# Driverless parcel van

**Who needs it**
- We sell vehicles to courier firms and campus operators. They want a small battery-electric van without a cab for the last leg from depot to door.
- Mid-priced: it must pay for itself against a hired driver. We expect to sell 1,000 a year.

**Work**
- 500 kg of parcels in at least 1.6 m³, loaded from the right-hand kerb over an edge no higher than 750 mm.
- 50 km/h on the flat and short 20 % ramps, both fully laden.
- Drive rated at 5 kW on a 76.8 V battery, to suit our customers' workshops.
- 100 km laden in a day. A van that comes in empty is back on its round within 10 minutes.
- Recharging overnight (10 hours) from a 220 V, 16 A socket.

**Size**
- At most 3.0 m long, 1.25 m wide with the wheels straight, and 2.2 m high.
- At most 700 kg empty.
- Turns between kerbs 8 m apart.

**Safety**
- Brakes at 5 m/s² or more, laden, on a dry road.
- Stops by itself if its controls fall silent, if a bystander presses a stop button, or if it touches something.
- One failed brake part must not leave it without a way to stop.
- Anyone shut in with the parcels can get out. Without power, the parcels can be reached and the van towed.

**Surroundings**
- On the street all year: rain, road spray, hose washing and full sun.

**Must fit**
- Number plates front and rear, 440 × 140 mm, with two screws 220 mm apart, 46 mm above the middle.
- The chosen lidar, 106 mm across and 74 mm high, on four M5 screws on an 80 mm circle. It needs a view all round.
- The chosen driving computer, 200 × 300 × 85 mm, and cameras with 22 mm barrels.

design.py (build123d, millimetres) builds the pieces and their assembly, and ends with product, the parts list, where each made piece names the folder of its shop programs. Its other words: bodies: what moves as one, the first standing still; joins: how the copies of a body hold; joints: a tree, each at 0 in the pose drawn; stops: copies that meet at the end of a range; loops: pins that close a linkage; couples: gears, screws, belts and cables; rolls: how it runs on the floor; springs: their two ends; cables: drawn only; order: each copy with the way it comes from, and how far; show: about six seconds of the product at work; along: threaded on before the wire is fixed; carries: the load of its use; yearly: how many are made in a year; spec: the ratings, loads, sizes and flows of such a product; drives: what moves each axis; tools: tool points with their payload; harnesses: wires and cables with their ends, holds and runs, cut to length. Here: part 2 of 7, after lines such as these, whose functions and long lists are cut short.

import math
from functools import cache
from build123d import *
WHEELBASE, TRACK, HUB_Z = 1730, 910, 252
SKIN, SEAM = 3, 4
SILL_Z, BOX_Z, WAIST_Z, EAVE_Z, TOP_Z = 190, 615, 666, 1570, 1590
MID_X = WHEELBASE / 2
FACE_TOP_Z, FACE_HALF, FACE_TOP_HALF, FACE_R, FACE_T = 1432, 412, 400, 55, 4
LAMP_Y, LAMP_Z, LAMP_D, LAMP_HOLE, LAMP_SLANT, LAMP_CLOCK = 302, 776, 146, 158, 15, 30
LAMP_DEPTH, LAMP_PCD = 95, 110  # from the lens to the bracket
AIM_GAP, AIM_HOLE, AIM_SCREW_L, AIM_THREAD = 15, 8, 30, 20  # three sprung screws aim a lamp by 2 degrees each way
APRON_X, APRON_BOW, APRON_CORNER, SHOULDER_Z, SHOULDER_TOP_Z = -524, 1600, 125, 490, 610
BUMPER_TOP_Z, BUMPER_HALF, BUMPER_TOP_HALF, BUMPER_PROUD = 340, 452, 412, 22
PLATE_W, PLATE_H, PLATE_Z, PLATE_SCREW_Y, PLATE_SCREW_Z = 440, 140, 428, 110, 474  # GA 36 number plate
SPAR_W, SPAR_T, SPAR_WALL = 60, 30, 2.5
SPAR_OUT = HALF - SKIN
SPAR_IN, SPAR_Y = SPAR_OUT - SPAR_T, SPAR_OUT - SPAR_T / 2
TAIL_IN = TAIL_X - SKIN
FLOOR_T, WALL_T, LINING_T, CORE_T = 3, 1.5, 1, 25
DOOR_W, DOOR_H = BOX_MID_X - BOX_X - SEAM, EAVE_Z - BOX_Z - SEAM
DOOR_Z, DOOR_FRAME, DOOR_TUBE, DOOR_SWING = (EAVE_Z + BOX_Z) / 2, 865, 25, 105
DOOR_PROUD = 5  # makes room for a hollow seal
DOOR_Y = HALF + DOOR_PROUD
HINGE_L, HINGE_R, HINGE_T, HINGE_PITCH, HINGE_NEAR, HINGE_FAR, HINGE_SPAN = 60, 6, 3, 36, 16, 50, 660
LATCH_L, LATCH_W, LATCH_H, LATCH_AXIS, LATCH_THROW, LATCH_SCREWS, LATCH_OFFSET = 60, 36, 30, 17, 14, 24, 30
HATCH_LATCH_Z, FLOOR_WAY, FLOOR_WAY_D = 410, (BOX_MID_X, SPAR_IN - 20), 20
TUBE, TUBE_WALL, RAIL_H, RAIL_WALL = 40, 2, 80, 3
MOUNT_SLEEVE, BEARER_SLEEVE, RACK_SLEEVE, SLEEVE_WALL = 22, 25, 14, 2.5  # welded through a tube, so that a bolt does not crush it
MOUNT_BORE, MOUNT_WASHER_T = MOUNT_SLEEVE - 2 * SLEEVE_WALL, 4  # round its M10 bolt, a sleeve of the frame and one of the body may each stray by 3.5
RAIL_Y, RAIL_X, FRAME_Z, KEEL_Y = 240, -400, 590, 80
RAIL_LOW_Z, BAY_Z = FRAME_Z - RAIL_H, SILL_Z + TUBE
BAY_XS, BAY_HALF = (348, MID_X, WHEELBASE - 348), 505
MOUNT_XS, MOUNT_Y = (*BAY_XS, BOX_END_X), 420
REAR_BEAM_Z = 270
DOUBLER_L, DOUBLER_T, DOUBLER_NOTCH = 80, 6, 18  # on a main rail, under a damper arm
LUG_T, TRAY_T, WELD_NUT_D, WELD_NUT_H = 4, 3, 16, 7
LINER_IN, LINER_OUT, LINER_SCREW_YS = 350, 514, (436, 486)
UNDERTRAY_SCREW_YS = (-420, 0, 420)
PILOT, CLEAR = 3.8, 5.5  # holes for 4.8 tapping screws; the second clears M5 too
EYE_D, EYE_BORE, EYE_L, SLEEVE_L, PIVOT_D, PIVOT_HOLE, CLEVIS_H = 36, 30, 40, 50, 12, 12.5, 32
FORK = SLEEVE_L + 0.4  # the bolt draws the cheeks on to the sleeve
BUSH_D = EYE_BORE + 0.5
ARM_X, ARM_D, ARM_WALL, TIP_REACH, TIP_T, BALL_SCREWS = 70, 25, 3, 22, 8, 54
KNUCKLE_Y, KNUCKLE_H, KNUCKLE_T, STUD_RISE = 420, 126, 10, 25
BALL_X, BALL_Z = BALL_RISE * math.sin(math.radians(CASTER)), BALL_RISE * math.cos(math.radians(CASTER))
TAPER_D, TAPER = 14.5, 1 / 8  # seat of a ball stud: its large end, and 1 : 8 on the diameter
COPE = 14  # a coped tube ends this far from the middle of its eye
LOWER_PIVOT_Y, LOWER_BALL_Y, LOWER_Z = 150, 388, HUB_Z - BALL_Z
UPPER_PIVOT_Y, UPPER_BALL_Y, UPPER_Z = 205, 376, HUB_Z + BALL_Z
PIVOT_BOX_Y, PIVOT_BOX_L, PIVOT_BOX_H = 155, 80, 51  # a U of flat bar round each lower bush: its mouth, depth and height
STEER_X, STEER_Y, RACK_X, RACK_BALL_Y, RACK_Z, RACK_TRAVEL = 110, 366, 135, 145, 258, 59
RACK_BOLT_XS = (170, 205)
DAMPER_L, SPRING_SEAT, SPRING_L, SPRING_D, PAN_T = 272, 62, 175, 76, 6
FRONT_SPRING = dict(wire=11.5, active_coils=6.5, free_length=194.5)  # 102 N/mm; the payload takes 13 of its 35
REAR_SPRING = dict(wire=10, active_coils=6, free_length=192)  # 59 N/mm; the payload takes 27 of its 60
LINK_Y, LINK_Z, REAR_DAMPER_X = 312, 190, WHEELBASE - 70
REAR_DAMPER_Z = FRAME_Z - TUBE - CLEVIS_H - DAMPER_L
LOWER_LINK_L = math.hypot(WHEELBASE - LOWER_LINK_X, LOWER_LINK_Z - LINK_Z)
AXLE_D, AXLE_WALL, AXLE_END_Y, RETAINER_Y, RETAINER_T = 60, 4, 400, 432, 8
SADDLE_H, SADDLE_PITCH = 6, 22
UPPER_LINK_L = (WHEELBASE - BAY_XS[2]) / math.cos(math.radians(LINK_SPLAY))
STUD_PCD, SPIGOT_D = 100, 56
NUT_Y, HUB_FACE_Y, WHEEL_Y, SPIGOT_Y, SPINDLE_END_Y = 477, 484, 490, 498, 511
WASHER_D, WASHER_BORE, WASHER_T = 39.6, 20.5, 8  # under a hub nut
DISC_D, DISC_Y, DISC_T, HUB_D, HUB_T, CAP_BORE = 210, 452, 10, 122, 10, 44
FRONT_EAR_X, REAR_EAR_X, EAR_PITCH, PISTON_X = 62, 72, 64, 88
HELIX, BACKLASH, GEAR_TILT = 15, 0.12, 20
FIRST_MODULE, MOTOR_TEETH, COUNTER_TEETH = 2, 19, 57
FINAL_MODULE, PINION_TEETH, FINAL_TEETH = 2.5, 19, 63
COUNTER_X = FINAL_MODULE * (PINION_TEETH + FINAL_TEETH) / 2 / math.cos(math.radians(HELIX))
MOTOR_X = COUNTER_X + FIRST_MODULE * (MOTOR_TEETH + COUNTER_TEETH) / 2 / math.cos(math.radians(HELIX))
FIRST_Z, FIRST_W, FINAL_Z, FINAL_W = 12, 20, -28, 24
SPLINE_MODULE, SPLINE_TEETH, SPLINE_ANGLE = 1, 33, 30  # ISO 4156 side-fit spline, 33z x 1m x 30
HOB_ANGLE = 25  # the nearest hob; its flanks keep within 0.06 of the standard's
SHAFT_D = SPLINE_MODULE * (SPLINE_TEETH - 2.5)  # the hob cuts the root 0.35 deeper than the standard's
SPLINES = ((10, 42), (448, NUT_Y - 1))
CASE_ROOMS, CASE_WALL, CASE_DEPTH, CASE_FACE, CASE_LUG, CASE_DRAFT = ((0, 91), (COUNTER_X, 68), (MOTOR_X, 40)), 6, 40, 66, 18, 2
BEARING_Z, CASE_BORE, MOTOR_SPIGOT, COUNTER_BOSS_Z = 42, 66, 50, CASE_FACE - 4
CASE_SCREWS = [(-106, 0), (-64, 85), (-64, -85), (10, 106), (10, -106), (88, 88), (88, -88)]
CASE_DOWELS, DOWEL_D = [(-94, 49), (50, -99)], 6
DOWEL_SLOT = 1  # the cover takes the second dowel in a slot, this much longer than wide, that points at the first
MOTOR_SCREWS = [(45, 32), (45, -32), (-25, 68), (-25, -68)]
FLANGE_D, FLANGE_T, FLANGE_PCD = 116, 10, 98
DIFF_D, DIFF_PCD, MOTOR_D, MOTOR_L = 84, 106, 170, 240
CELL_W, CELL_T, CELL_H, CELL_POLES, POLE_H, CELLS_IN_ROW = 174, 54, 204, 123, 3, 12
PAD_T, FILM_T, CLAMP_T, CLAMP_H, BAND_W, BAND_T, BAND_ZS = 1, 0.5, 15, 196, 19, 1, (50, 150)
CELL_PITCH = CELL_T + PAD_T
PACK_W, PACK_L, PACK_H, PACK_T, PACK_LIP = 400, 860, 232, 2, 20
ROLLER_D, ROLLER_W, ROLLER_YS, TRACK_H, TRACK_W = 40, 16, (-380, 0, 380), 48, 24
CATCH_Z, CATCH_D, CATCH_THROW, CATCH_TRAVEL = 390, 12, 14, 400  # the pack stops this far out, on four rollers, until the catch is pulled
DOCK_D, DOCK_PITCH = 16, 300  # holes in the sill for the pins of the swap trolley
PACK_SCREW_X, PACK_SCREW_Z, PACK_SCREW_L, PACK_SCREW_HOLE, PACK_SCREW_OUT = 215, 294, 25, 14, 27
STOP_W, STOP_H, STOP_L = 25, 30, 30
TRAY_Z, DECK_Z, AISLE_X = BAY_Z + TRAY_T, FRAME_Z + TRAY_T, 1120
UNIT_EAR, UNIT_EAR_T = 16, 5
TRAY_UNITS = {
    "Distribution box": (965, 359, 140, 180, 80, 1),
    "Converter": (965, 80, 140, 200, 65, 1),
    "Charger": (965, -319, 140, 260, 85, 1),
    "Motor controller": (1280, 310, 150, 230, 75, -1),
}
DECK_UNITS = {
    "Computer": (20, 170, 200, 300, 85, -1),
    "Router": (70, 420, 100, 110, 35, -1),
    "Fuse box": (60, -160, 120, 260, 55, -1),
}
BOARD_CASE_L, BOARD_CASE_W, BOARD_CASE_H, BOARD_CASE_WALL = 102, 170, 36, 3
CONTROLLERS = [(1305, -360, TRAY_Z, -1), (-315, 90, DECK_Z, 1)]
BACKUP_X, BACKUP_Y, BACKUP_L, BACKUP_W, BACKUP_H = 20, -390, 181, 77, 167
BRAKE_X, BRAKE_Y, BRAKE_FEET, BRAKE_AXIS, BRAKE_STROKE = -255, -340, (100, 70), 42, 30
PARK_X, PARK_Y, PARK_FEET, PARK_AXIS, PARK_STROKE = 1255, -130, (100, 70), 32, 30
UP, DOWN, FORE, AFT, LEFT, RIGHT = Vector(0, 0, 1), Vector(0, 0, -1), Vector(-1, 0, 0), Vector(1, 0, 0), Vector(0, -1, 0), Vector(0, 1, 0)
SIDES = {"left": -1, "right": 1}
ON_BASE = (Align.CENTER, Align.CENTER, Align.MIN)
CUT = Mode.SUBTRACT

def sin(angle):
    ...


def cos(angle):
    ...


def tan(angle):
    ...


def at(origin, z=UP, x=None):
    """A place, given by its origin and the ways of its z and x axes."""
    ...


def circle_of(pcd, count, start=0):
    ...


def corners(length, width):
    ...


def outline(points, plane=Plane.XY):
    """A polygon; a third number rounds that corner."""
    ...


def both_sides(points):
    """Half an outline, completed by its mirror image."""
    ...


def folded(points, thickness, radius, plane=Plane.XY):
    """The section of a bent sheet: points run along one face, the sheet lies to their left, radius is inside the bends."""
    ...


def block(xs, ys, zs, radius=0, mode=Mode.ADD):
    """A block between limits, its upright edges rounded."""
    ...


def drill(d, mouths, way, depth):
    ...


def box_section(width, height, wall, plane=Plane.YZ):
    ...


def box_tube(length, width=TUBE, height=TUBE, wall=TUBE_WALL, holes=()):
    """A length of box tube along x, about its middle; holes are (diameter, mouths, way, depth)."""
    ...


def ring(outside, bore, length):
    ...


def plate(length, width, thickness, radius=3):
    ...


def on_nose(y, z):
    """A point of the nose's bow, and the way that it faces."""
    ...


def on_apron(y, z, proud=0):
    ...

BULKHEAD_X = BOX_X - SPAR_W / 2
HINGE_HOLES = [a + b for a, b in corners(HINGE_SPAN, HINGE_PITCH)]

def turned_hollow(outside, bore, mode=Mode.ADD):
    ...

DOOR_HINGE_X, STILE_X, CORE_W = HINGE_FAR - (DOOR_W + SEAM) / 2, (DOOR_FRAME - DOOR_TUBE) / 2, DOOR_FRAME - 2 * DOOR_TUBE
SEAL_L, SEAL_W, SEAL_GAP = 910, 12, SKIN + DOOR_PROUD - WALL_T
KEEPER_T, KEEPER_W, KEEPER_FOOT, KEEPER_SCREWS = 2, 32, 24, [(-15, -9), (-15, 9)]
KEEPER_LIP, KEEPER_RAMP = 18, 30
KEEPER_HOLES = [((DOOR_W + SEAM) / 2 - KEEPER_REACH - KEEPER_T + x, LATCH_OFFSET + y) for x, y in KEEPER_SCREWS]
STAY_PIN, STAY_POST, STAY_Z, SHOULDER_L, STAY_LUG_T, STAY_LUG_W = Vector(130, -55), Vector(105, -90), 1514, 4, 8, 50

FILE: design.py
@cache
def make_door_skin():
    with BuildPart() as skin:
        add(plate(DOOR_W, DOOR_H, WALL_T))
        drill(CLEAR, [(DOOR_HINGE_X, y, 0) for y in HINGE_HOLES], UP, WALL_T)
    return skin.part


@cache
def make_hinge_stile():
    holes = [(y - DOOR_TUBE / 2, -STILE_X - DOOR_HINGE_X, DOOR_TUBE / 2) for y in HINGE_HOLES]
    return box_tube(2 * STILE_X, DOOR_TUBE, DOOR_TUBE, SPAR_WALL, [(PILOT, holes, DOWN, SPAR_WALL)])


@cache
def make_latch_stile():
    holes = [(-y - DOOR_TUBE / 2, x - STILE_X, -DOOR_TUBE / 2) for x, y in KEEPER_HOLES]
    return box_tube(2 * STILE_X, DOOR_TUBE, DOOR_TUBE, SPAR_WALL, [(PILOT, holes, UP, SPAR_WALL)])


@cache
def make_door_rail():
    return box_tube(2 * STILE_X, DOOR_TUBE, DOOR_TUBE, SPAR_WALL)


@cache
def make_panel_core():
    with BuildPart() as core:
        Box(CORE_W - 2, CORE_W - 2, CORE_T, align=ON_BASE)
    return core.part


@cache
def make_panel_lining():
    return plate(DOOR_FRAME - 6, DOOR_FRAME - 6, LINING_T, 6)


@cache
def make_door_lining():
    """One door is the other turned over, so the stay's lug has a slot at either edge."""
    with BuildPart() as lining:
        add(make_panel_lining())
        drill(CLEAR, KEEPER_HOLES, UP, LINING_T)
        with BuildSketch():
            with Locations((STAY_PIN.X - (DOOR_W + SEAM) / 2, 0)), GridLocations(0, 2 * (STAY_Z - DOOR_Z) - STAY_LUG_T, 1, 2):
                RectangleRounded(STAY_LUG_W + 8, STAY_LUG_T + 6, 3)
        extrude(amount=LINING_T, mode=CUT)
    return lining.part


@cache
def make_door_seal():
    """A hollow D, 10 high when free, which follows a door that is 2 out of true; drawn nearly as the door squeezes it."""
    high = SEAL_GAP + 1.2
    with BuildPart() as seal:
        with BuildSketch(Plane.YZ):
            add(outline(both_sides([(SEAL_W / 2, 0), (SEAL_W / 2, high, 3.5)])))
            add(outline(both_sides([(SEAL_W / 2 - 2, 2), (SEAL_W / 2 - 2, high - 3, 1.5)])), mode=CUT)
        extrude(amount=SEAL_L / 2, both=True)
    return seal.part


@cache
def make_hinge_packer():
    with BuildPart() as packer:
        add(plate(20, HINGE_L, DOOR_PROUD))
        drill(CLEAR, [(0, -HINGE_PITCH / 2), (0, HINGE_PITCH / 2)], UP, DOOR_PROUD)
    return packer.part


def keeper(reach, screws=()):
    """An angle whose lip pushes a latch bolt back as it shuts. The seal holds the slot's edge on the bolt; it has 3 of overtravel, and 3 of play to each side."""
    lip = (-KEEPER_LIP * sin(KEEPER_RAMP), reach + 12 + KEEPER_LIP * cos(KEEPER_RAMP))
    with BuildPart() as part:
        extrude(folded([lip, (0, reach + 12), (0, KEEPER_T), (-KEEPER_FOOT, KEEPER_T)], KEEPER_T, KEEPER_T, Plane.XZ), KEEPER_W / 2, both=True)
        with BuildSketch(Plane.YZ):
            with Locations((0, reach - 1.4)):
                RectangleRounded(16, 13, 4)
        extrude(amount=KEEPER_T, mode=CUT)
        drill(CLEAR, screws, UP, KEEPER_T)
    return part.part


LINING_Y, HATCH_BOLT_Y = DOOR_Y - WALL_T - CORE_T - LINING_T, BAY_HALF - TUBE / 2


@cache
def make_door_keeper():
    return keeper(LINING_Y - SPAR_IN + LATCH_AXIS, KEEPER_SCREWS)


@cache
def make_hatch_keeper():
    return keeper(SPAR_OUT - HATCH_BOLT_Y)


STAY_SHUT, STAY_OPEN = ((STAY_PIN.rotate(Axis.Z, angle) - STAY_POST).length for angle in (0, DOOR_SWING))


@cache
def make_door_stay():
    with BuildPart() as stay:
        with BuildSketch():
            SlotCenterPoint((STAY_OPEN / 2, 0), (STAY_OPEN, 0), 24)
            SlotCenterPoint(((STAY_SHUT - 3 + STAY_OPEN) / 2, 0), (STAY_OPEN - 0.15, 0), 10.3, mode=CUT)
            Circle(10.3 / 2, mode=CUT)
        extrude(amount=HINGE_T)
    return stay.part


@cache
def make_stay_door_lug():
    """Welded to the door's top rail; built about its pin."""
    rail = -WALL_T - DOOR_TUBE - HINGE_R - STAY_PIN.Y
    with BuildPart() as lug:
        extrude(outline(both_sides([(STAY_LUG_W / 2, -14, 10), (STAY_LUG_W / 2, rail)])), -STAY_LUG_T, dir=UP)
        drill(8.4, [(0, 0, 0)], DOWN, STAY_LUG_T)
    return lug.part


@cache
def make_stay_post_lug():
    """Welded to the hinge post; built about the hinge."""
    post, x, y = SPAR_IN - DOOR_Y - HINGE_R, STAY_POST.X, STAY_POST.Y
    rim = [(2 - SPAR_W / 2, post), (2 - SPAR_W / 2, post - 35, 20), (x + 15, y - 18, 12), (x + 15, y + 12, 12), (SPAR_W / 2, post)]
    with BuildPart() as lug:
        extrude(outline(rim), STAY_LUG_T / 2, both=True)
        drill(8.4, [(x, y, -STAY_LUG_T)], UP, 2 * STAY_LUG_T)
    return lug.part


@cache
def make_stay_screw():
    with BuildPart() as screw:
        turned_hollow([(4, -SHOULDER_L - 20), (4, -SHOULDER_L), (5, -SHOULDER_L), (5, 0), (8, 0), (8, 3.8)], [])
        block((-1, 1), (-8, 8), (2, 4), mode=CUT)
    return screw.part


PANEL_MOUNT_XS, PANEL_MOUNT_L, SKIRT_W = (-194, 240, 490, 740, 990, 1240, 1490, 1970), 50, 30


@cache
def make_panel_mount():
    """Hangs a lower side from the sill spar, and shears as the panel grows in the sun. Built about the spar's lower outer edge."""
    with BuildPart() as mount:
        extrude(outline([(-26, 0), (-8, 0), (0, -10), (0, -30), (-8, -30), (-26, -10)], Plane.YZ), PANEL_MOUNT_L / 2, both=True)
    return mount.part


@cache
def make_skirt_pad():
    """Ties the foot of a wheel arch to the frame; built about the middle of the arch."""
    with BuildPart() as pad:
        extrude(outline([(330, BAY_HALF), (344, BAY_HALF), (344, 517.8), (338, 517.8), (330, 525)]), SKIRT_W / 2, both=True)
    return pad.part


# ---- Welded steel frame

RAIL_END_X, BEAM_X = TAIL_IN - TUBE, APRON_X + SKIN + TUBE / 2
BEAM_R, BEAM_ANGLE = APRON_BOW - SKIN - TUBE / 2, 27
KEEL_X, KEEL_END_X = BEAM_X - 14, BAY_XS[0] - TUBE / 2
BETWEEN_RAILS, OUTRIGGER_L, DAMPER_ARM_L = 2 * RAIL_Y - TUBE, BAY_HALF - RAIL_Y - TUBE / 2, 80
BAY_POST_L = FRAME_Z - TUBE - BAY_Z
PACK_LATCH_Z = 340


@cache
def make_main_rail():
    return box_tube(RAIL_END_X - RAIL_X, TUBE, RAIL_H, RAIL_WALL)


@cache
def make_cross_member():
    return box_tube(BETWEEN_RAILS)


@cache
def make_outrigger():
    return box_tube(OUTRIGGER_L, holes=[(MOUNT_SLEEVE + 0.2, [(MOUNT_Y - BAY_HALF + OUTRIGGER_L / 2, 0, TUBE / 2)], DOWN, TUBE)])


@cache
def make_mount_sleeve():
    return ring(MOUNT_SLEEVE, MOUNT_BORE, TUBE)


@cache
def make_rack_sleeve():
    return ring(RACK_SLEEVE, RACK_SLEEVE - 2 * SLEEVE_WALL, TUBE)


@cache
def make_damper_arm():
    return box_tube(DAMPER_ARM_L)


@cache
def make_rail_doubler():
    """Carries a damper arm's moment to the main rail's corners; its notch clears the tip of the damper's bolt. Built from its lower edge."""
    bolt = REAR_DAMPER_Z + DAMPER_L - RAIL_LOW_Z
    with BuildPart() as doubler:
        with BuildSketch():
            RectangleRounded(DOUBLER_L, RAIL_H, 6, align=(Align.CENTER, Align.MIN))
            SlotCenterToCenter(2 * bolt, DOUBLER_NOTCH, rotation=90, mode=CUT)
        extrude(amount=DOUBLER_T)
    return doubler.part


@cache
def make_bay_member():
    return box_tube(2 * BAY_HALF, holes=[(PILOT, [(y, 0, -TUBE / 2) for y in UNDERTRAY_SCREW_YS], UP, TUBE_WALL)])


@cache
def make_bay_sill():
    holes = [(x, -TUBE / 2, HINGE_NEAR - HINGE_R - TUBE / 2) for x in (-HINGE_PITCH / 2, HINGE_PITCH / 2)]
    docks = [(x, -TUBE / 2, 0) for x in (-DOCK_PITCH / 2, DOCK_PITCH / 2)]
    return box_tube(MID_X - BAY_XS[0] - TUBE, holes=[(PILOT, holes, RIGHT, TUBE_WALL), (DOCK_D, docks, RIGHT, TUBE_WALL)])


@cache
def make_tray_bearer():
    """Halves the span of the power tray."""
    return box_tube(BAY_XS[2] - MID_X - TUBE)


@cache
def make_bay_post():
    return box_tube(BAY_POST_L)


@cache
def make_bay_latch_post():
    middle, pair = BAY_Z + BAY_POST_L / 2, (-LATCH_SCREWS / 2, LATCH_SCREWS / 2)
    hatch = (PILOT, [(HATCH_LATCH_Z - middle, y, TUBE / 2) for y in pair], DOWN, TUBE_WALL)
    pack = (PILOT, [(z - middle + x, -TUBE / 2, 0) for z in (PACK_LATCH_Z, CATCH_Z) for x in pair], RIGHT, TUBE_WALL)
    return box_tube(BAY_POST_L, holes=[hatch, pack])


@cache
def make_rail_post():
    return box_tube(RAIL_LOW_Z - BAY_Z)


@cache
def make_keel_rail():
    return box_tube(KEEL_END_X - KEEL_X, holes=[(RACK_SLEEVE + 0.2, [(x - (KEEL_X + KEEL_END_X) / 2, 0, TUBE / 2) for x in RACK_BOLT_XS], DOWN, TUBE)])


@cache
def make_front_beam():
    """Rolled to the bow of the apron, about the centre of that bow."""
    with BuildPart() as beam:
        end = Vector(-cos(BEAM_ANGLE / 2), sin(BEAM_ANGLE / 2))
        revolve(box_section(TUBE, TUBE, TUBE_WALL, Plane(end * BEAM_R, end, UP.cross(end))), Axis.Z, BEAM_ANGLE)
        for y in (-PLATE_SCREW_Y, PLATE_SCREW_Y):
            facing = on_apron(y, 0)[1]
            drill(PILOT, [facing * (BEAM_R + TUBE / 2 + 1) + UP * (PLATE_SCREW_Z - SHOULDER_Z + TUBE / 2)], -facing, 2 * TUBE_WALL)
    return beam.part


@cache
def make_front_beam_post():
    return box_tube(SHOULDER_Z - BAY_Z - 2 * TUBE)


@cache
def make_rear_beam():
    return box_tube(2 * BUMPER_HALF)


@cache
def make_rear_beam_post():
    return box_tube(FRAME_Z - REAR_BEAM_Z - TUBE / 2)


@cache
def make_front_skirt_stay():
    """From the back of the lower front beam out to the foot of the wheel arch."""
    root, facing = on_apron(350, 0, -SKIN - TUBE)
    way = [tuple(root)[:2], tuple(root - facing * 20)[:2], (-372, BAY_HALF - TRAY_T), (-329, BAY_HALF - TRAY_T)]
    with BuildPart() as stay:
        extrude(folded(way, TRAY_T, TRAY_T), SKIRT_W / 2, both=True)
    return stay.part


@cache
def make_rear_skirt_stay():
    with BuildPart() as stay:
        extrude(folded([(BUMPER_HALF - 40, 0), (BAY_HALF - TRAY_T, 0), (BAY_HALF - TRAY_T, -50)], TRAY_T, TRAY_T, Plane.YZ), SKIRT_W / 2, both=True)
    return stay.part


TIE_RAIL_T, TIE_PITCH, TIE_RAIL_Z, TIE_RAIL_XS = 3, 15, 525, (-114, 120, 360, 600, 840, 1110, 1382, 1600, 1800, 2000)


def tie_slots(count):
    with BuildSketch() as slots:
        with GridLocations(0, TIE_PITCH, 1, count):
            SlotOverall(9, 4)
    return slots.sketch


@cache
def make_tie_rail():
    """A slotted strip across the main rails, with an ear for welding at each end; the looms are tied to it."""
    half, ear = BETWEEN_RAILS / 2, 22
    slots = tie_slots(28)
    with BuildPart() as rail:
        extrude(folded([(-half, ear), (-half, 0), (half, 0), (half, ear)], TIE_RAIL_T, TIE_RAIL_T, Plane.YZ), 12, both=True)
        extrude(slots, TIE_RAIL_T, mode=CUT)
    return rail.part


@cache
def make_pivot_plate():
    """One of four plates across the front that carry the wishbone pivots, which are drilled in line after welding."""
    side, low, high = RAIL_Y - TUBE / 2, LOWER_PIVOT_Y + 22, UPPER_PIVOT_Y + 22
    rim = [(low, LOWER_Z - 26, 20), (low, LOWER_Z + 20, 20), (125, 225, 20), (125, 285, 20), (high, UPPER_Z - 18, 20), (high, UPPER_Z + 25, 20), (side, UPPER_Z + 60, 20),
        (side, FRAME_Z - 10)]
    with BuildPart() as part:
        with BuildSketch(Plane.YZ):
            add(outline(both_sides(rim)))
            add(outline(both_sides([(60, 275, 30), (160, 385, 30), (160, 525, 30)])), mode=CUT)
            with Locations(*both_sides([(KEEL_Y, SILL_Z + TUBE / 2)])):
                RectangleRounded(TUBE + 0.3, TUBE + 0.3, 3, mode=CUT)
            with Locations(*both_sides([(LOWER_PIVOT_Y, LOWER_Z), (UPPER_PIVOT_Y, UPPER_Z)])):
                Circle(PIVOT_HOLE / 2, mode=CUT)
        extrude(amount=LUG_T / 2, both=True)
    return part.part


@cache
def make_lower_pivot_box():
    """Joins two pivot plates round the lower bush, and carries the braking force into the keel's underside."""
    bottom, back, mouth = SILL_Z - PIVOT_BOX_H, PIVOT_BOX_Y - PIVOT_BOX_L, PIVOT_BOX_Y
    with BuildPart() as box:
        extrude(folded([(mouth, SILL_Z), (back, SILL_Z), (back, bottom), (mouth, bottom)], LUG_T, LUG_T, Plane.YZ), SLEEVE_L / 2, both=True)
    return box.part


@cache
def make_upper_pivot_web():
    """Makes a channel of two pivot plates, from behind the upper bush to the main rail's inner face."""
    side = RAIL_Y - TUBE / 2
    with BuildPart() as web:
        extrude(folded([(UPPER_PIVOT_Y - 32, UPPER_Z - 34), (side, RAIL_LOW_Z), (side, FRAME_Z - 30)], LUG_T, LUG_T, Plane.YZ), FORK / 2, both=True)
    return web.part


@cache
def make_clevis():
    """Holds one bush: the bolt lies along x, the base toward -z."""
    half = FORK / 2 + LUG_T
    with BuildPart() as clevis:
        extrude(folded([(-half, 19), (-half, -CLEVIS_H), (half, -CLEVIS_H), (half, 19)], LUG_T, LUG_T, Plane.XZ), 19, both=True)
        fillet(clevis.edges().filter_by(Axis.X).group_by(Axis.Z)[-1], 15)
        drill(PIVOT_HOLE, [(-half, 0, 0)], AFT, 2 * half)
    return clevis.part


@cache
def make_pack_track():
    with BuildPart() as track:
        extrude(folded([(TRACK_W - 3, TRACK_H), (0, TRACK_H), (0, 0), (TRACK_W, 0)], TRAY_T, TRAY_T, Plane.XZ), BAY_HALF - 4, both=True)
        for side in SIDES.values():  # the mouth is open above, so that a roller can be set down in it
            mouth = [(side * y, z) for y, z in ((BAY_HALF, 22), (BAY_HALF - 45, TRACK_H - 10), (BAY_HALF - 45, 2 * TRACK_H), (BAY_HALF, 2 * TRACK_H))]
            extrude(outline(mouth, Plane.YZ), TRACK_W, both=True, mode=CUT)
    return track.part


@cache
def make_track_stop():
    """Stands on a track at its mouth; an ear of the pack is screwed tight against it. Built from the mouth of its hole, along z."""
    foot = BAY_Z + TRACK_H - PACK_SCREW_Z
    with BuildPart() as stop:
        block((-STOP_W / 2, STOP_W / 2), (foot, foot + STOP_H), (0, STOP_L))
        drill(10, [(0, 0, 0)], UP, STOP_L)
    return stop.part


PARK_CABLE_Y, PARK_CABLE_D, PARK_WIRE_D, FERRULE_D = 16, 7, 2.5, 12.5


@cache
def make_cable_bracket():
    """Takes the thrust of the two parking brake sheaths."""
    with BuildPart() as bracket:
        extrude(outline(both_sides([(32, SILL_Z + 5 - TRAY_Z - PARK_AXIS, 3), (32, 14, 10)]), Plane.YZ), PAN_T)
        drill(FERRULE_D, [(0, y, 0) for y in (-PARK_CABLE_Y, PARK_CABLE_Y)], AFT, PAN_T)
    return bracket.part


SPLASH_T, SPLASH_H, SPLASH_W = 1, 255, BAY_HALF - RAIL_Y + 10


@cache
def make_front_splash_wall():
    return plate(2 * BAY_HALF - 10, SPLASH_H, SPLASH_T, 6)


@cache
def make_rear_splash_wall():
    return plate(SPLASH_W, SPLASH_H, SPLASH_T, 6)


SOCKET_Y, SOCKET_Z, SOCKET_SCREWS = BAY_HALF - TUBE + 8, 340, (100, 36)


@cache
def make_socket_bracket():
    with BuildPart() as bracket:
        extrude(folded([(-80, 28), (-80, 0), (80, 0), (80, 28)], TRAY_T, TRAY_T), SOCKET_Z + 35 - BAY_Z)
        drill(CLEAR, [(x, 0, SOCKET_Z - BAY_Z + z) for x, z in corners(*SOCKET_SCREWS)], RIGHT, TRAY_T)
    return bracket.part


def unit_feet(unit):
    x, y, length, width, *_ = unit
    return [(x + a, y + b) for a, b in corners(length - 30, width + UNIT_EAR)]


def controller_feet(controller):
    return [(controller[0] + a, controller[1] + b) for a, b in corners(BOARD_CASE_L - 30, BOARD_CASE_W + UNIT_EAR)]


PARK_SCREWS = [(PARK_X + a, PARK_Y + b) for a, b in corners(*PARK_FEET)]
BRAKE_SCREWS = [(BRAKE_X + b, BRAKE_Y + a) for a, b in corners(*BRAKE_FEET)]
STRAP_FOOT, STRAP_W, STRAP_T, STRAP_R = BACKUP_W / 2 + 22, 30, 3, 4
STRAP_SCREWS = [(BACKUP_X, BACKUP_Y + y) for y in (-STRAP_FOOT, STRAP_FOOT)]
TRAY_NUTS = [*[p for unit in TRAY_UNITS.values() for p in unit_feet(unit)], *controller_feet(CONTROLLERS[0]), *PARK_SCREWS]
DECK_NUTS = [*[p for unit in DECK_UNITS.values() for p in unit_feet(unit)], *controller_feet(CONTROLLERS[1]), *BRAKE_SCREWS, *STRAP_SCREWS]
DECK_NUTS += [(0, side * y) for side in SIDES.values() for y in LINER_SCREW_YS]
DECK_WAYS, DECK_WAY_D = [(-150, -185), (-140, -100), (-270, -60)], 60
BATTERY_STOP_W = 16


@cache
def make_power_tray():
    with BuildPart() as tray:
        block((MID_X + TUBE / 2 + 6, BAY_XS[2] - TUBE / 2 - 6), (10 - BAY_HALF, BAY_HALF - 10), (0, TRAY_T), 6)
        drill(CLEAR, TRAY_NUTS, UP, TRAY_T)
    return tray.part


@cache
def make_nose_deck():
    rim = both_sides([(370, RAIL_X - 5, 30), (SPAR_IN - 4, RAIL_X + 110, 30), (SPAR_IN - 4, BULKHEAD_X - 6, 6)])
    with BuildPart() as deck:
        extrude(outline([(x, y, r) for y, x, r in rim]), TRAY_T)
        drill(CLEAR, DECK_NUTS, UP, TRAY_T)
        drill(DECK_WAY_D, DECK_WAYS, UP, TRAY_T)
    return deck.part


@cache
def make_battery_stop():
    return plate(BATTERY_STOP_W, BACKUP_W, TIP_T)


LAMP_BACK_X = round(on_nose(LAMP_Y, LAMP_Z)[0].X) - FACE_T + LAMP_DEPTH
LAMP_SCREWS = circle_of(LAMP_PCD, 3, 90)


@cache
def make_lamp_bracket():
    height = LAMP_Z - DECK_Z
    with BuildPart() as bracket:
        extrude(folded([(24, 85), (0, 85), (0, -85), (24, -85)], TRAY_T, TRAY_T), height + 85)
        drill(50, [(0, 0, height)], AFT, TRAY_T)
        drill(AIM_HOLE, [(0, y, height + z) for y, z in LAMP_SCREWS], AFT, TRAY_T)
    return bracket.part


# ---- Front suspension


def bow_centre(pivot_y, ball_y):
    """How far from its pivots a wishbone's bow has its centre."""
    return ball_y - pivot_y - TIP_REACH - ARM_D / 2 - ARM_X


def wishbone(centre):
    with BuildPart() as arm:
        with BuildLine() as path:
            Line((-ARM_X, COPE), (-ARM_X, centre))
            ThreePointArc((-ARM_X, centre), (0, centre + ARM_X), (ARM_X, centre))
            Line((ARM_X, centre), (ARM_X, COPE))
        with BuildSketch(Plane((-ARM_X, COPE, 0), UP, RIGHT)):
            Circle(ARM_D / 2)
            Circle(ARM_D / 2 - ARM_WALL, mode=CUT)
        sweep(path=path.line)
        drill(EYE_D, [(-2 * ARM_X, 0, 0)], AFT, 4 * ARM_X)
    return arm.part


LOWER_BOW, UPPER_BOW = bow_centre(LOWER_PIVOT_Y, LOWER_BALL_Y), bow_centre(UPPER_PIVOT_Y, UPPER_BALL_Y)


@cache
def make_lower_wishbone():
    return wishbone(LOWER_BOW)


@cache
def make_upper_wishbone():
    return wishbone(UPPER_BOW)


@cache
def make_bush_eye():
    with BuildPart() as eye:
        Cylinder(EYE_D / 2, EYE_L)
        Hole(EYE_BORE / 2)
        chamfer(eye.edges().filter_by(GeomType.CIRCLE).group_by(SortBy.RADIUS)[0], 1)
    return eye.part


@cache
def make_wishbone_tip():
    """Its ball joint sits off the middle, ahead on the lower wishbone and behind on the upper, which gives the caster."""
    with BuildPart() as tip:
        with BuildSketch():
            add(outline(both_sides([(58, -60), (58, -36), (40, 14, 14), (14, 27, 20)])))
            with Locations((0, -TIP_REACH - ARM_D / 2 - ARM_X)):
                Circle(ARM_X + ARM_D / 2, mode=CUT)
            with Locations((BALL_X, 0)):
                Circle(17.5, mode=CUT)
                with GridLocations(BALL_SCREWS, 0, 2, 1):
                    Circle(4.5, mode=CUT)
        extrude(amount=TIP_T / 2, both=True)
    return tip.part


@cache
def make_spring_pan():
    reach = ARM_X + 2
    with BuildPart() as pan:
        extrude(outline(both_sides([(reach, -60, 5), (reach, reach, reach - 1)])), PAN_T)
    return pan.part


def ears(reach, root):
    """Two ears for a caliper, with room for its piston between them."""
    edge = EAR_PITCH / 2 + 11
    return [(root, -edge), (reach + 13, -edge, 9), (reach + 13, 22 - edge, 6), (reach - 8, -8, 6), (reach - 8, 8, 6), (reach + 13, edge - 22, 6), (reach + 13, edge, 9),
        (root, edge)]


STUB_D, KNUCKLE_W, WEB_Y = 40, 70, KNUCKLE_Y - KNUCKLE_T
KNUCKLE_SEATS = [((0, LOWER_BALL_Y, -KNUCKLE_H / 2), UP), ((0, UPPER_BALL_Y, KNUCKLE_H / 2), DOWN)]

def taper_seat(mouth, way):
    with Locations(at(mouth, way)):
        Cone(TAPER_D / 2, (TAPER_D - TAPER * KNUCKLE_T) / 2, KNUCKLE_T, align=ON_BASE, mode=CUT)


def knuckle_blank():
    """Folded from S355MC, which takes a radius of one thickness; a forging die doesn't pay at this number. z is from the hub."""
    half = KNUCKLE_H / 2
    with BuildPart() as knuckle:
        section = [(LOWER_BALL_Y - 19, -half), (KNUCKLE_Y, -half), (KNUCKLE_Y, half), (UPPER_BALL_Y - 19, half)]
        extrude(folded(section, KNUCKLE_T, 10, Plane.YZ), KNUCKLE_W / 2, both=True)
        fillet(knuckle.edges().filter_by(Axis.Z).filter_by_position(Axis.Y, 0, LOWER_BALL_Y), KNUCKLE_W / 2 - 1)
        extrude(outline(both_sides(ears(FRONT_EAR_X, 20)), Plane.XZ.offset(-KNUCKLE_Y)), KNUCKLE_T)
        drill(STUB_D + 0.3, [(0, KNUCKLE_Y, 0)], LEFT, KNUCKLE_T)
        drill(10.5, [(x, KNUCKLE_Y, z) for x, z in corners(2 * FRONT_EAR_X, EAR_PITCH)], LEFT, KNUCKLE_T)
    return knuckle.part


@cache
def make_knuckle():
    with BuildPart() as knuckle:
        add(knuckle_blank())
        for seat in KNUCKLE_SEATS:
            taper_seat(*seat)
    return knuckle.part


def steering_arm_blank(side):
    rim = [(26, WEB_Y), (26, WEB_Y - 22, 10), (STEER_X - 2, STEER_Y - 24, 16), (STEER_X + 26, STEER_Y + 2, 16), (FRONT_EAR_X + 10, WEB_Y)]
    with BuildPart() as arm:
        extrude(outline([(x, side * y, *radius) for x, y, *radius in rim]), -KNUCKLE_T, dir=UP)
    return arm.part


@cache
def make_right_steering_arm():
    with BuildPart() as arm:
        add(steering_arm_blank(1))
        taper_seat((STEER_X, STEER_Y, 0), DOWN)
    return arm.part


@cache
def make_left_steering_arm():
    with BuildPart() as arm:
        mirror(make_right_steering_arm(), Plane.XZ)
    return arm.part


HUB_BEARING_Y = NUT_Y - 37  # DAC 306037 double-row bearing
SPINDLE_END = [(8.8, NUT_Y - 1), (8.8, NUT_Y + 2), (10, NUT_Y + 2), (10, SPINDLE_END_Y - 1.2), (8.8, SPINDLE_END_Y)]  # M20 x 1.5 with its relief
STUB_HEAD_Y, STUB_SEAT, STUB_FILLET = WEB_Y - 6, 29.98 / 2, 2.5
CENTRE_DEPTH = 4  # of the 60 degree centres that the stub is ground between
HUB_OUTER = [(HUB_D / 2 - 1, HUB_FACE_Y - HUB_T), (HUB_D / 2, HUB_FACE_Y - HUB_T + 1), (HUB_D / 2, HUB_FACE_Y - 1), (HUB_D / 2 - 1, HUB_FACE_Y), (SPIGOT_D / 2 - 0.05, HUB_FACE_Y),
    (SPIGOT_D / 2 - 0.05, SPIGOT_Y - 1), (SPIGOT_D / 2 - 1, SPIGOT_Y)]
CAP_GROOVE = [(CAP_BORE / 2 + deep, SPIGOT_Y - back) for deep, back in ((0, 8), (0.5, 8), (0.5, 4), (0, 4))]
HUB_MOUTH = [(CAP_BORE / 2, NUT_Y), *CAP_GROOVE, (CAP_BORE / 2, SPIGOT_Y - 0.7), (CAP_BORE / 2 + 0.7, SPIGOT_Y)]
HUB_SEAT = 59.97 / 2  # P7, since the outer ring turns
CLIP_GROOVE = [(HUB_SEAT, HUB_BEARING_Y - 2.15), (31.5, HUB_BEARING_Y - 2.15), (31.5, HUB_BEARING_Y), (HUB_SEAT, HUB_BEARING_Y)]  # DIN 472, 60 x 2
FRONT_HUB = ([(37, HUB_BEARING_Y - 6), (38, HUB_BEARING_Y - 5), (38, HUB_FACE_Y - HUB_T, 2), *HUB_OUTER],
    [(31, HUB_BEARING_Y - 6), (HUB_SEAT, HUB_BEARING_Y - 5), *CLIP_GROOVE, (HUB_SEAT, NUT_Y), *HUB_MOUTH])
PILOT_Y, SPLINE_BORE = RETAINER_Y + 8, SPLINE_MODULE * (SPLINE_TEETH - 1) + 0.1  # the hub is centred on the end of the bearing's seat
REAR_HUB = ([(23, RETAINER_Y), (26, RETAINER_Y + 3), (26, HUB_FACE_Y - HUB_T, 4), *HUB_OUTER],
    [(18, RETAINER_Y), (17.52, RETAINER_Y + 0.5), (17.52, PILOT_Y), (SPLINE_BORE / 2, PILOT_Y + 1.5), (SPLINE_BORE / 2, NUT_Y), *HUB_MOUTH])
DISC = ([(DISC_D / 2 - 0.5, DISC_Y), (DISC_D / 2, DISC_Y + 0.5), (DISC_D / 2, DISC_Y + DISC_T - 0.5), (DISC_D / 2 - 0.5, DISC_Y + DISC_T), (69, DISC_Y + DISC_T), (69, WHEEL_Y - 2),
    (67, WHEEL_Y)], [(64, DISC_Y), (63, DISC_Y + 1), (63, HUB_FACE_Y), (SPIGOT_D / 2 + 1, HUB_FACE_Y), (SPIGOT_D / 2, HUB_FACE_Y + 1), (SPIGOT_D / 2, WHEEL_Y)])
STUDS, STUD_SEAT = circle_of(STUD_PCD, 4, 45), 12.5
HUB_WASHER = ([(WASHER_D / 2 - 0.3, 0), (WASHER_D / 2, 0.3), (WASHER_D / 2, WASHER_T - 0.3), (WASHER_D / 2 - 0.3, WASHER_T)],
    [(WASHER_BORE / 2 + 0.5, 0), (WASHER_BORE / 2, 0.5), (WASHER_BORE / 2, WASHER_T - 0.5), (WASHER_BORE / 2 + 0.5, WASHER_T)])


def stub_profile(stock=0):
    """Head, welded shank, bearing seat and thread; stock lies on the seat and its shoulder until they are ground."""
    seat, shoulder = STUB_SEAT + stock, HUB_BEARING_Y + stock
    return [(22, STUB_HEAD_Y), (23, STUB_HEAD_Y + 1), (23, WEB_Y), (STUB_D / 2, WEB_Y), (STUB_D / 2, HUB_BEARING_Y - 0.5), (STUB_D / 2 - 0.5 - stock, shoulder),
        (seat, shoulder, STUB_FILLET), (seat, NUT_Y - 2 - stock), (14, NUT_Y - 1), *SPINDLE_END]


@cache
def make_stub_axle():
    """From 42CrMo4 +QT bar, tempered at 600 C or more. It is welded into the knuckle, tempered again with it, and then ground."""
    with BuildPart() as stub:
        turned_hollow(stub_profile(), [])
        with Locations(at((0, 0, STUB_HEAD_Y), UP), at((0, 0, SPINDLE_END_Y), DOWN)):
            Cone(CENTRE_DEPTH * math.tan(math.radians(30)), 0, CENTRE_DEPTH, align=ON_BASE, mode=CUT)
    return stub.part


@cache
def make_front_hub():
    with BuildPart() as hub:
        turned_hollow(*FRONT_HUB)
        drill(STUD_SEAT, [(x, y, HUB_FACE_Y) for x, y in STUDS], DOWN, HUB_T)
    return hub.part


@cache
def make_hub_washer():
    """Hardened, and thick enough to carry the hub nut's 50 kN out to the bearing's inner ring or the rear hub."""
    with BuildPart() as washer:
        turned_hollow(*HUB_WASHER)
    return washer.part


def spline_bore():
    """The broached form that takes the half shaft's involute splines."""
    pitch = SPLINE_MODULE * SPLINE_TEETH / 2
    flank = [(r, tooth_angle(r, pitch, SPLINE_TEETH, SPLINE_ANGLE, -0.04)) for r in (SPLINE_BORE / 2 - 0.05, pitch, pitch + 0.75 * SPLINE_MODULE)]
    tooth = [(r, -a) for r, a in flank] + flank[::-1]
    return [(r * cos(a + 360 * k / SPLINE_TEETH), r * sin(a + 360 * k / SPLINE_TEETH)) for k in range(SPLINE_TEETH) for r, a in tooth]


@cache
def make_rear_hub():
    with BuildPart() as hub:
        turned_hollow(*REAR_HUB)
        extrude(outline(spline_bore(), Plane.XY.offset(RETAINER_Y)), NUT_Y - RETAINER_Y, mode=CUT)
        drill(STUD_SEAT, [(x, y, HUB_FACE_Y) for x, y in STUDS], DOWN, HUB_T)
    return hub.part


@cache
def make_brake_disc():
    with BuildPart() as disc:
        turned_hollow(*DISC)
        drill(13, [(x, y, WHEEL_Y) for x, y in STUDS], DOWN, HUB_T)
    return disc.part


def coil_spring(wire):
    return ring(SPRING_D, SPRING_D - 2 * wire, SPRING_L)


@cache
def make_front_spring():
    return coil_spring(FRONT_SPRING["wire"])


@cache
def make_rear_spring():
    return coil_spring(REAR_SPRING["wire"])


# ---- Rear axle and its links


def link(length):
    """A tube along z, coped to two eyes that lie along x."""
    with BuildPart() as tube:
        with Locations((0, 0, COPE)):
            add(ring(ARM_D, ARM_D - 2 * ARM_WALL, length - 2 * COPE))
        drill(EYE_D, [(-ARM_D, 0, z) for z in (0, length)], AFT, 2 * ARM_D)
    return tube.part


@cache
def make_lower_link():
    return link(LOWER_LINK_L)


@cache
def make_upper_link():
    return link(UPPER_LINK_L)


@cache
def make_link_saddle():
    """Two of these seat an upper link's clevis on the round axle tube."""
    with BuildPart() as saddle:
        with BuildSketch():
            add(outline(both_sides([(36, 8, 2), (26, AXLE_D / 2 + SADDLE_H, 3)])))
            Circle(AXLE_D / 2, mode=CUT)
        extrude(amount=PAN_T / 2, both=True)
    return saddle.part


BAR_D, BAR_R, BAR_LEG, BAR_START, BAR_MOUNTS = 20, 40, 180, 45, (65, 150)


@cache
def make_stabiliser_bar():
    """Its legs lie in rubber under the two lower links."""
    with BuildPart() as bar:
        with BuildLine() as path:
            FilletPolyline((BAR_LEG, -LINK_Y), (0, -LINK_Y), (0, LINK_Y), (BAR_LEG, LINK_Y), radius=BAR_R)
        with BuildSketch(Plane((BAR_LEG, -LINK_Y, 0), UP, FORE)):
            Circle(BAR_D / 2)
        sweep(path=path.line)
    return bar.part


@cache
def make_stabiliser_bush():
    """Squeezed between eye and bar, it keeps the bar from sliding."""
    return ring(BUSH_D, BAR_D - 0.8, EYE_L)


FLANGE_SCREWS, RETAINER_SCREWS, DIFF_SCREWS = circle_of(FLANGE_PCD, 6, 30), circle_of(FLANGE_PCD, 4, 45), circle_of(DIFF_PCD, 6)
TUBE_SOCKET, FLANGE_BACK, SEAL_Y, SHAFT_BEARING_Y = 4, CASE_FACE + FLANGE_T, 405, RETAINER_Y - 17
TUBE_FLANGE = (
    [(CASE_BORE / 2 - 0.7, CASE_FACE - 4), (CASE_BORE / 2 - 0.04, CASE_FACE - 3.3), (CASE_BORE / 2 - 0.04, CASE_FACE), (FLANGE_D / 2 - 0.5, CASE_FACE),
        (FLANGE_D / 2, CASE_FACE + 0.5), (FLANGE_D / 2, FLANGE_BACK - 0.5), (FLANGE_D / 2 - 0.5, FLANGE_BACK)],
    [(25, CASE_FACE - 4), (25, FLANGE_BACK - TUBE_SOCKET), (AXLE_D / 2 + 0.2, FLANGE_BACK - TUBE_SOCKET), (AXLE_D / 2 + 0.2, FLANGE_BACK - 0.5), (AXLE_D / 2 + 0.7, FLANGE_BACK)],
)
AXLE_END = (
    [(37, AXLE_END_Y - 20), (41, AXLE_END_Y - 16), (41, RETAINER_Y - 12), (FLANGE_D / 2 - 0.5, RETAINER_Y - 12), (FLANGE_D / 2, RETAINER_Y - 11.5),
        (FLANGE_D / 2, RETAINER_Y - 0.5), (FLANGE_D / 2 - 0.5, RETAINER_Y)],
    [(AXLE_D / 2 + 0.7, AXLE_END_Y - 20), (AXLE_D / 2 + 0.2, AXLE_END_Y - 19.5), (AXLE_D / 2 + 0.2, AXLE_END_Y), (24, AXLE_END_Y), (24, SEAL_Y), (28, SEAL_Y),
        (28, SHAFT_BEARING_Y - 2), (32, SHAFT_BEARING_Y - 1), (32, SHAFT_BEARING_Y), (36, SHAFT_BEARING_Y), (36, RETAINER_Y - 0.7), (36.7, RETAINER_Y)],
)


@cache
def make_axle_tube():
    return ring(AXLE_D, AXLE_D - 2 * AXLE_WALL, AXLE_END_Y - FLANGE_BACK + TUBE_SOCKET)


@cache
def make_axle_flange():
    with BuildPart() as flange:
        turned_hollow(*TUBE_FLANGE)
        drill(9, [(x, y, CASE_FACE) for x, y in FLANGE_SCREWS], UP, FLANGE_T)
    return flange.part


@cache
def make_axle_end():
    """Seats a 42 x 56 x 7 lip seal and a 6207 bearing."""
    with BuildPart() as end:
        turned_hollow(*AXLE_END)
        drill(8, [(x, y, RETAINER_Y) for x, y in RETAINER_SCREWS], DOWN, 12)
    return end.part


@cache
def make_axle_bracket():
    link, damper = (0, LINK_Z - HUB_Z), (REAR_DAMPER_X - WHEELBASE, REAR_DAMPER_Z - HUB_Z)
    rim = [(42, 42, 36), (-24, 42, 36), (damper[0] - 20, damper[1] + 14, 16), (damper[0] - 20, damper[1] - 16, 16), (-16, link[1] - 20, 16), (18, link[1] - 20, 16), (42, -20, 36)]
    with BuildPart() as bracket:
        with BuildSketch(Plane.XZ):
            add(outline(rim))
            Circle(AXLE_D / 2 + 0.15, mode=CUT)
            with Locations(link, damper):
                Circle(PIVOT_HOLE / 2, mode=CUT)
        extrude(amount=LUG_T / 2, both=True)
    return bracket.part


HOSE_Y, TAB_L = 90, 36
PIPE_D, PIPE_RISE, UNION_REACH, UNION_SPIGOT, UNION_L, VALVE_L = 4.75, 7, 32, 14, 12, 45


@cache
def make_hose_tab():
    slots = tie_slots(2)
    with BuildPart() as tab:
        with BuildSketch():
            RectangleRounded(16, TAB_L, 1)
        extrude(amount=TIE_RAIL_T)
        extrude(slots, TIE_RAIL_T, mode=CUT)
    return tab.part


@cache
def make_hose_bracket():
    """Holds the union where a brake pipe ends and its hose begins; its root lies toward +x."""
    with BuildPart() as bracket:
        extrude(outline([(UNION_REACH, -14), (UNION_REACH, 14), (-14, 14, 10), (-14, -14, 10)]), TRAY_T)
        drill(PIVOT_HOLE, [(0, 0)], UP, TRAY_T)
    return bracket.part


@cache
def make_bearing_retainer():
    """Holds the half shaft's bearing in, and carries the rear caliper."""
    half = FLANGE_D / 2
    with BuildPart() as retainer:
        extrude(outline([(-half, half, 45), (-half, -half, 45), (30, -half, 30), *ears(REAR_EAR_X, 60), (30, half, 30)]), RETAINER_T)
        drill(64, [(0, 0)], UP, RETAINER_T)
        drill(9, RETAINER_SCREWS, UP, RETAINER_T)
        drill(10.5, [(REAR_EAR_X, y) for y in (-EAR_PITCH / 2, EAR_PITCH / 2)], UP, RETAINER_T)
    return retainer.part


def pitch_radius(module, teeth, helix=HELIX):
    return module * teeth / 2 / cos(helix)


def tooth_angle(radius, pitch, teeth, pressure, backlash):
    """Half the angle that an involute tooth spans at a radius."""

    def involute(r):
        angle = math.acos(min(pitch * cos(pressure) / r, 1))
        return math.tan(angle) - angle

    return 90 / teeth + math.degrees(involute(pitch) - involute(radius) - backlash / 2 / pitch)


def teeth_on(module, teeth, helix, start, width, angle=20, addendum=1, backlash=BACKLASH):
    """Adds a toothed wheel; a tooth lies on +x in the middle of its width."""
    pitch, pressure = pitch_radius(module, teeth, helix), math.degrees(math.atan(tan(angle) / cos(helix)))
    root, tip, twist = pitch - 1.25 * module, pitch + addendum * module, math.degrees(width * tan(helix) / pitch)
    foot = max(pitch * cos(pressure), root + 0.3 * module)
    flank = [(r, tooth_angle(r, pitch, teeth, pressure, backlash)) for r in (foot, (foot + tip) / 2, tip)]
    heel = min(flank[0][1] + math.degrees(0.15 * module / root), 172 / teeth)
    with BuildSketch(Plane.XY.offset(start)) as wheel:
        with BuildLine():
            edges = []
            for k in range(teeth):
                spots = [(root, -heel), *[(r, -a) for r, a in flank], *flank[::-1], (root, heel), (root, 360 / teeth - heel)]
                p = [Vector(r, 0).rotate(Axis.Z, a + 360 * k / teeth - twist / 2) for r, a in spots]
                edges += [Edge.make_three_point_arc(*p[i : i + 3]) for i in (1, 4)] + [Edge.make_line(p[i], p[i + 1]) for i in (0, 3, 6, 7)]
            add(edges)
        make_face()
    if helix:
        add(Solid.extrude_linear_with_rotation(wheel.sketch.face(), (0, 0, start), (0, 0, width), twist))
    else:
        extrude(wheel.sketch, width)


SPLINE_R, SPLINE_PLAY = SPLINE_MODULE * (SPLINE_TEETH + 1) / 2, 0.1
BLANK_R = SPLINE_R + 0.48  # the tips are ground down after hobbing
SHAFT_BAR, JOURNAL_R, NECK_R, RUN_OUT, COVE_R = 42, 17.505, SHAFT_D / 2 - 0.1, 6, 5
COVES = ((SPLINES[0][1], SPLINES[0][1] + RUN_OUT), (SPLINES[1][0] - RUN_OUT, SPLINES[1][0]))  # the hob runs out in these; they leave no notch
SHAFT_SEATS = [(BLANK_R, CASE_FACE), (SHAFT_BAR / 2, CASE_FACE + 14), (SHAFT_BAR / 2, SHAFT_BEARING_Y), (JOURNAL_R, SHAFT_BEARING_Y, 1), (JOURNAL_R, COVES[1][0])]


@cache
def make_half_shaft():
    """From ground, tempered bar; the lip seal runs on the bar as sold."""
    root = SHAFT_D / 2
    with BuildPart() as shaft:
        turned_hollow([(root - 1, SPLINES[0][0]), (root - 1, COVES[0][0]), (BLANK_R, COVES[0][0]), *SHAFT_SEATS, (SPLINE_R, COVES[1][1]), (root - 1, COVES[1][1]),
            (root - 1, SPLINES[1][1]), *SPINDLE_END], [])
        for start, end in SPLINES:
            teeth_on(SPLINE_MODULE, SPLINE_TEETH, 0, start, end - start, HOB_ANGLE, 0.5, SPLINE_PLAY)
        with BuildSketch(Plane.XZ):
            with Locations(*[(NECK_R + COVE_R, sum(cove) / 2) for cove in COVES]):
                SlotCenterToCenter(RUN_OUT, 2 * COVE_R, rotation=90)
        revolve(axis=Axis.Z, mode=CUT)
    return shaft.part


MOTOR_SHAFT, PINION_BORE, COUNTER_SEAT, LEAD_IN = 18, 17.98, 22, 0.7  # both gears are shrunk on for the peak torque; their keys back that up
KEY_W, KEY_L, KEY_DEPTH, KEYWAY_DEPTH = 6, 16, 3.5, 2.8  # DIN 6885 key, 6 x 6


def chamfered_bore(d, start, end, lead_in=LEAD_IN):
    return [(d / 2 + lead_in, start), (d / 2, start + lead_in), (d / 2, end - lead_in), (d / 2 + lead_in, end)]


def keyed_bore(d):
    turned_hollow(chamfered_bore(d, FIRST_Z, FIRST_Z + FIRST_W), [], CUT)
    block((0, d / 2 + KEYWAY_DEPTH), (-KEY_W / 2, KEY_W / 2), (0, CASE_DEPTH), mode=CUT)


def key_seat(d):
    with BuildSketch(Plane((d / 2 - KEY_DEPTH, 0, FIRST_Z + FIRST_W / 2), UP, AFT)) as seat:
        SlotOverall(KEY_L, KEY_W)
    extrude(seat.sketch, KEY_W, mode=CUT)


@cache
def make_motor_pinion():
    with BuildPart() as pinion:
        teeth_on(FIRST_MODULE, MOTOR_TEETH, -HELIX, FIRST_Z, FIRST_W)
        keyed_bore(PINION_BORE)
    return pinion.part


@cache
def make_counter_gear():
    with BuildPart() as gear:
        teeth_on(FIRST_MODULE, COUNTER_TEETH, HELIX, FIRST_Z, FIRST_W)
        keyed_bore(COUNTER_SEAT)
    return gear.part


def countershaft_ends(stock=0):
    """The shaft each side of its pinion: two seats for 6204 bearings, and the pressed seat of the counter gear."""
    journal, seat, end = 10.005 + stock, (COUNTER_SEAT + 0.05) / 2 + stock, BEARING_Z + 14
    return (
        [(journal - 0.7, -end), (journal, 0.7 - end), (journal, -BEARING_Z), (14, -BEARING_Z)],
        [(14, FIRST_Z), (seat, FIRST_Z), (seat, FIRST_Z + FIRST_W - 1), (seat - 0.5, FIRST_Z + FIRST_W - 0.5), (journal, FIRST_Z + FIRST_W - 0.5), (journal, end - 0.7),
            (journal - 0.7, end)],
    )


@cache
def make_countershaft():
    with BuildPart() as shaft:
        turned_hollow(sum(countershaft_ends(), []), [])
        teeth_on(FINAL_MODULE, PINION_TEETH, HELIX, FINAL_Z - 1, FINAL_W + 2)
        key_seat(COUNTER_SEAT)
    return shaft.part


SPACER_L = BEARING_Z - FIRST_Z - FIRST_W
SPACER = ([(13, 0), (13.5, 0.5), (13.5, SPACER_L - 0.5), (13, SPACER_L)], chamfered_bore(20.2, 0, SPACER_L, 0.3))


@cache
def make_gear_spacer():
    with BuildPart() as spacer:
        turned_hollow(*SPACER)
    return spacer.part


@cache
def make_final_gear():
    with BuildPart() as gear:
        teeth_on(FINAL_MODULE, FINAL_TEETH, -HELIX, FINAL_Z, FINAL_W)
        turned_hollow(chamfered_bore(DIFF_D, FINAL_Z, FINAL_Z + FINAL_W), [], CUT)
        drill(9, [(x, y, FINAL_Z) for x, y in DIFF_SCREWS], UP, FINAL_W)
    return gear.part


MOTOR_BOLTS = [(MOTOR_X + x, y) for x, y in MOTOR_SCREWS]
CASE_SEATS = ((0, 74.98, 16), (COUNTER_X, 47, 14))  # 6009 in N7, 6204 in J7: x, bore, width
OIL_PLUGS = [(52, 56), (58, -42), (-26, -72)]  # filler, level, and the drain at the lowest point
LUG_R, CASE_FLANGE = 11, 8
SHIM_T, END_FLOAT = 0.5, 0.15  # each shaft's shim is chosen from 0.1 to 1 to leave this float


def case_outline(grow, z):
    """Arcs round the three gears, joined by their tangents."""
    rooms = [(x, r + grow - z * tan(CASE_DRAFT)) for x, r in CASE_ROOMS]
    first, second = (math.degrees(math.acos((a[1] - b[1]) / (b[0] - a[0]))) for a, b in zip(rooms, rooms[1:]))

    def on(room, angle):
        return rooms[room][0] + rooms[room][1] * cos(angle), rooms[room][1] * sin(angle)

    with BuildSketch(Plane.XY.offset(z)) as sketch:
        with BuildLine():
            ThreePointArc(on(0, first), on(0, 180), on(0, -first))
            ThreePointArc(on(2, second), on(2, 0), on(2, -second))
            for s in (1, -1):
                Line(on(0, s * first), on(1, s * first))
                ThreePointArc(on(1, s * first), on(1, s * (first + second) / 2), on(1, s * second))
                Line(on(1, s * second), on(2, s * second))
        make_face()
    return sketch.sketch


def case_dowels(motor_side):
    return [(x, y if motor_side else -y) for x, y in CASE_DOWELS]


def dowel_slot():
    """The centres of the two ends of the cover's slot."""
    first, second = map(Vector, case_dowels(motor_side=False))
    return [second + (second - first).normalized() * end * DOWEL_SLOT / 2 for end in (-1, 1)]


def case_casting(motor_side, stock=0, cored=True):
    """Half of the gear case as cast, its joint face on z = 0."""

    def boss(x, radius, low, high, mode=Mode.ADD):
        with Locations((x, 0, low)):
            Cone(radius + (high - low) * tan(CASE_DRAFT), radius - stock * tan(CASE_DRAFT), high + stock - low, align=ON_BASE, mode=mode)

    def lug(x, y, high):
        """Runs from a screw into the nearest wall."""
        centre = min(CASE_ROOMS, key=lambda room: math.hypot(x - room[0], y) - room[1])[0]
        way = Vector(centre - x, -y).normalized()
        radii = {z: LUG_R + (CASE_LUG - z) * tan(CASE_DRAFT) for z in (-stock, high)}
        return [outline([(-r, -r, r - 0.5), (54 + r, -r, r - 0.5), (54 + r, r, r - 0.5), (-r, r, r - 0.5)], Plane((x, y, z), way, UP)) for z, r in radii.items()]

    with BuildPart() as case:
        loft([case_outline(CASE_WALL, z) for z in (-stock, CASE_DEPTH + CASE_WALL + 2)], ruled=True)
        fillet(case.edges().group_by(Axis.Z)[-1], CASE_WALL + 2)
        loft([case_outline(CASE_WALL + 12, z) for z in (-stock, CASE_FLANGE)], ruled=True)
        boss(0, FLANGE_D / 2 + 1, CASE_DEPTH, CASE_FACE)
        boss(COUNTER_X, 32 + stock * tan(CASE_DRAFT), CASE_DEPTH, COUNTER_BOSS_Z - stock)
        for spots, high in ((CASE_SCREWS, CASE_LUG), (case_dowels(motor_side), CASE_FLANGE)):
            for x, y in spots:
                loft(lug(x, y, high), ruled=True)
        for x, y in MOTOR_BOLTS:
            loft(lug(x, y, CASE_FACE + stock if motor_side else CASE_LUG), ruled=True)
        if motor_side:
            boss(MOTOR_X, 35, CASE_DEPTH, CASE_FACE)
        if cored:
            loft([case_outline(0, z) for z in (-stock, CASE_DEPTH)], ruled=True, mode=CUT)
            fillet(case.faces().filter_by(Plane.XY).filter_by_position(Axis.Z, CASE_DEPTH - 0.1, CASE_DEPTH + 0.1)[0].edges(), 3)
            for x, radius, high in ((0, CASE_BORE / 2, CASE_FACE), (COUNTER_X, 22, BEARING_Z + 12 - stock), (MOTOR_X, MOTOR_SPIGOT / 2, CASE_FACE))[: 2 + motor_side]:
                boss(x, radius - 3, CASE_DEPTH, high, CUT)
    return case.part


def seat_depth(width, motor_side):
    return BEARING_Z + width + (0 if motor_side else SHIM_T + END_FLOAT)


def case_half(motor_side):
    with BuildPart() as case:
        add(case_casting(motor_side))
        for x, d, width in CASE_SEATS:
            drill(d, [(x, 0, 0)], UP, seat_depth(width, motor_side))
        drill(38, [(COUNTER_X, 0, 0)], UP, BEARING_Z + 15)
        drill(CASE_BORE, [(0, 0, 0)], UP, CASE_FACE)
        drill(8, FLANGE_SCREWS, UP, CASE_FACE)
        drill(8 if motor_side else 9, CASE_SCREWS, UP, CASE_LUG)
        drill(DOWEL_D, case_dowels(motor_side)[: 1 + motor_side], UP, CASE_LUG)
        drill(9, MOTOR_BOLTS, UP, CASE_FACE)
        if motor_side:
            drill(MOTOR_SPIGOT, [(MOTOR_X, 0, 0)], UP, CASE_FACE)
        else:
            drill(10, OIL_PLUGS, UP, CASE_FACE)
            with BuildSketch():
                SlotCenterPoint(case_dowels(motor_side)[1], dowel_slot()[1], DOWEL_D)
            extrude(amount=CASE_LUG, mode=CUT)
    return case.part


@cache
def make_gear_case():
    return case_half(motor_side=True)


@cache
def make_gear_case_cover():
    return case_half(motor_side=False)


# ---- Battery pack, built about the middle of its underside

CELL_YS = [-PACK_L / 2 + 62 + CELL_PITCH * k for k in range(CELLS_IN_ROW)]
CELL_X, HANDLE_Z, HANDLE_PITCH = (CELL_POLES + CELL_PITCH) / 2, 110, 120
LID_T, GASKET_T, HANDLE_SCREWS = 2, 2, (HANDLE_PITCH + 30, 24)
STACK_W, STACK_L = 2 * CELL_X + CELL_W + 1, CELLS_IN_ROW * CELL_PITCH + PAD_T + 2 * CLAMP_T
STACK_Y, CELL_Z = (CELL_YS[0] + CELL_YS[-1]) / 2, PACK_T + FILM_T
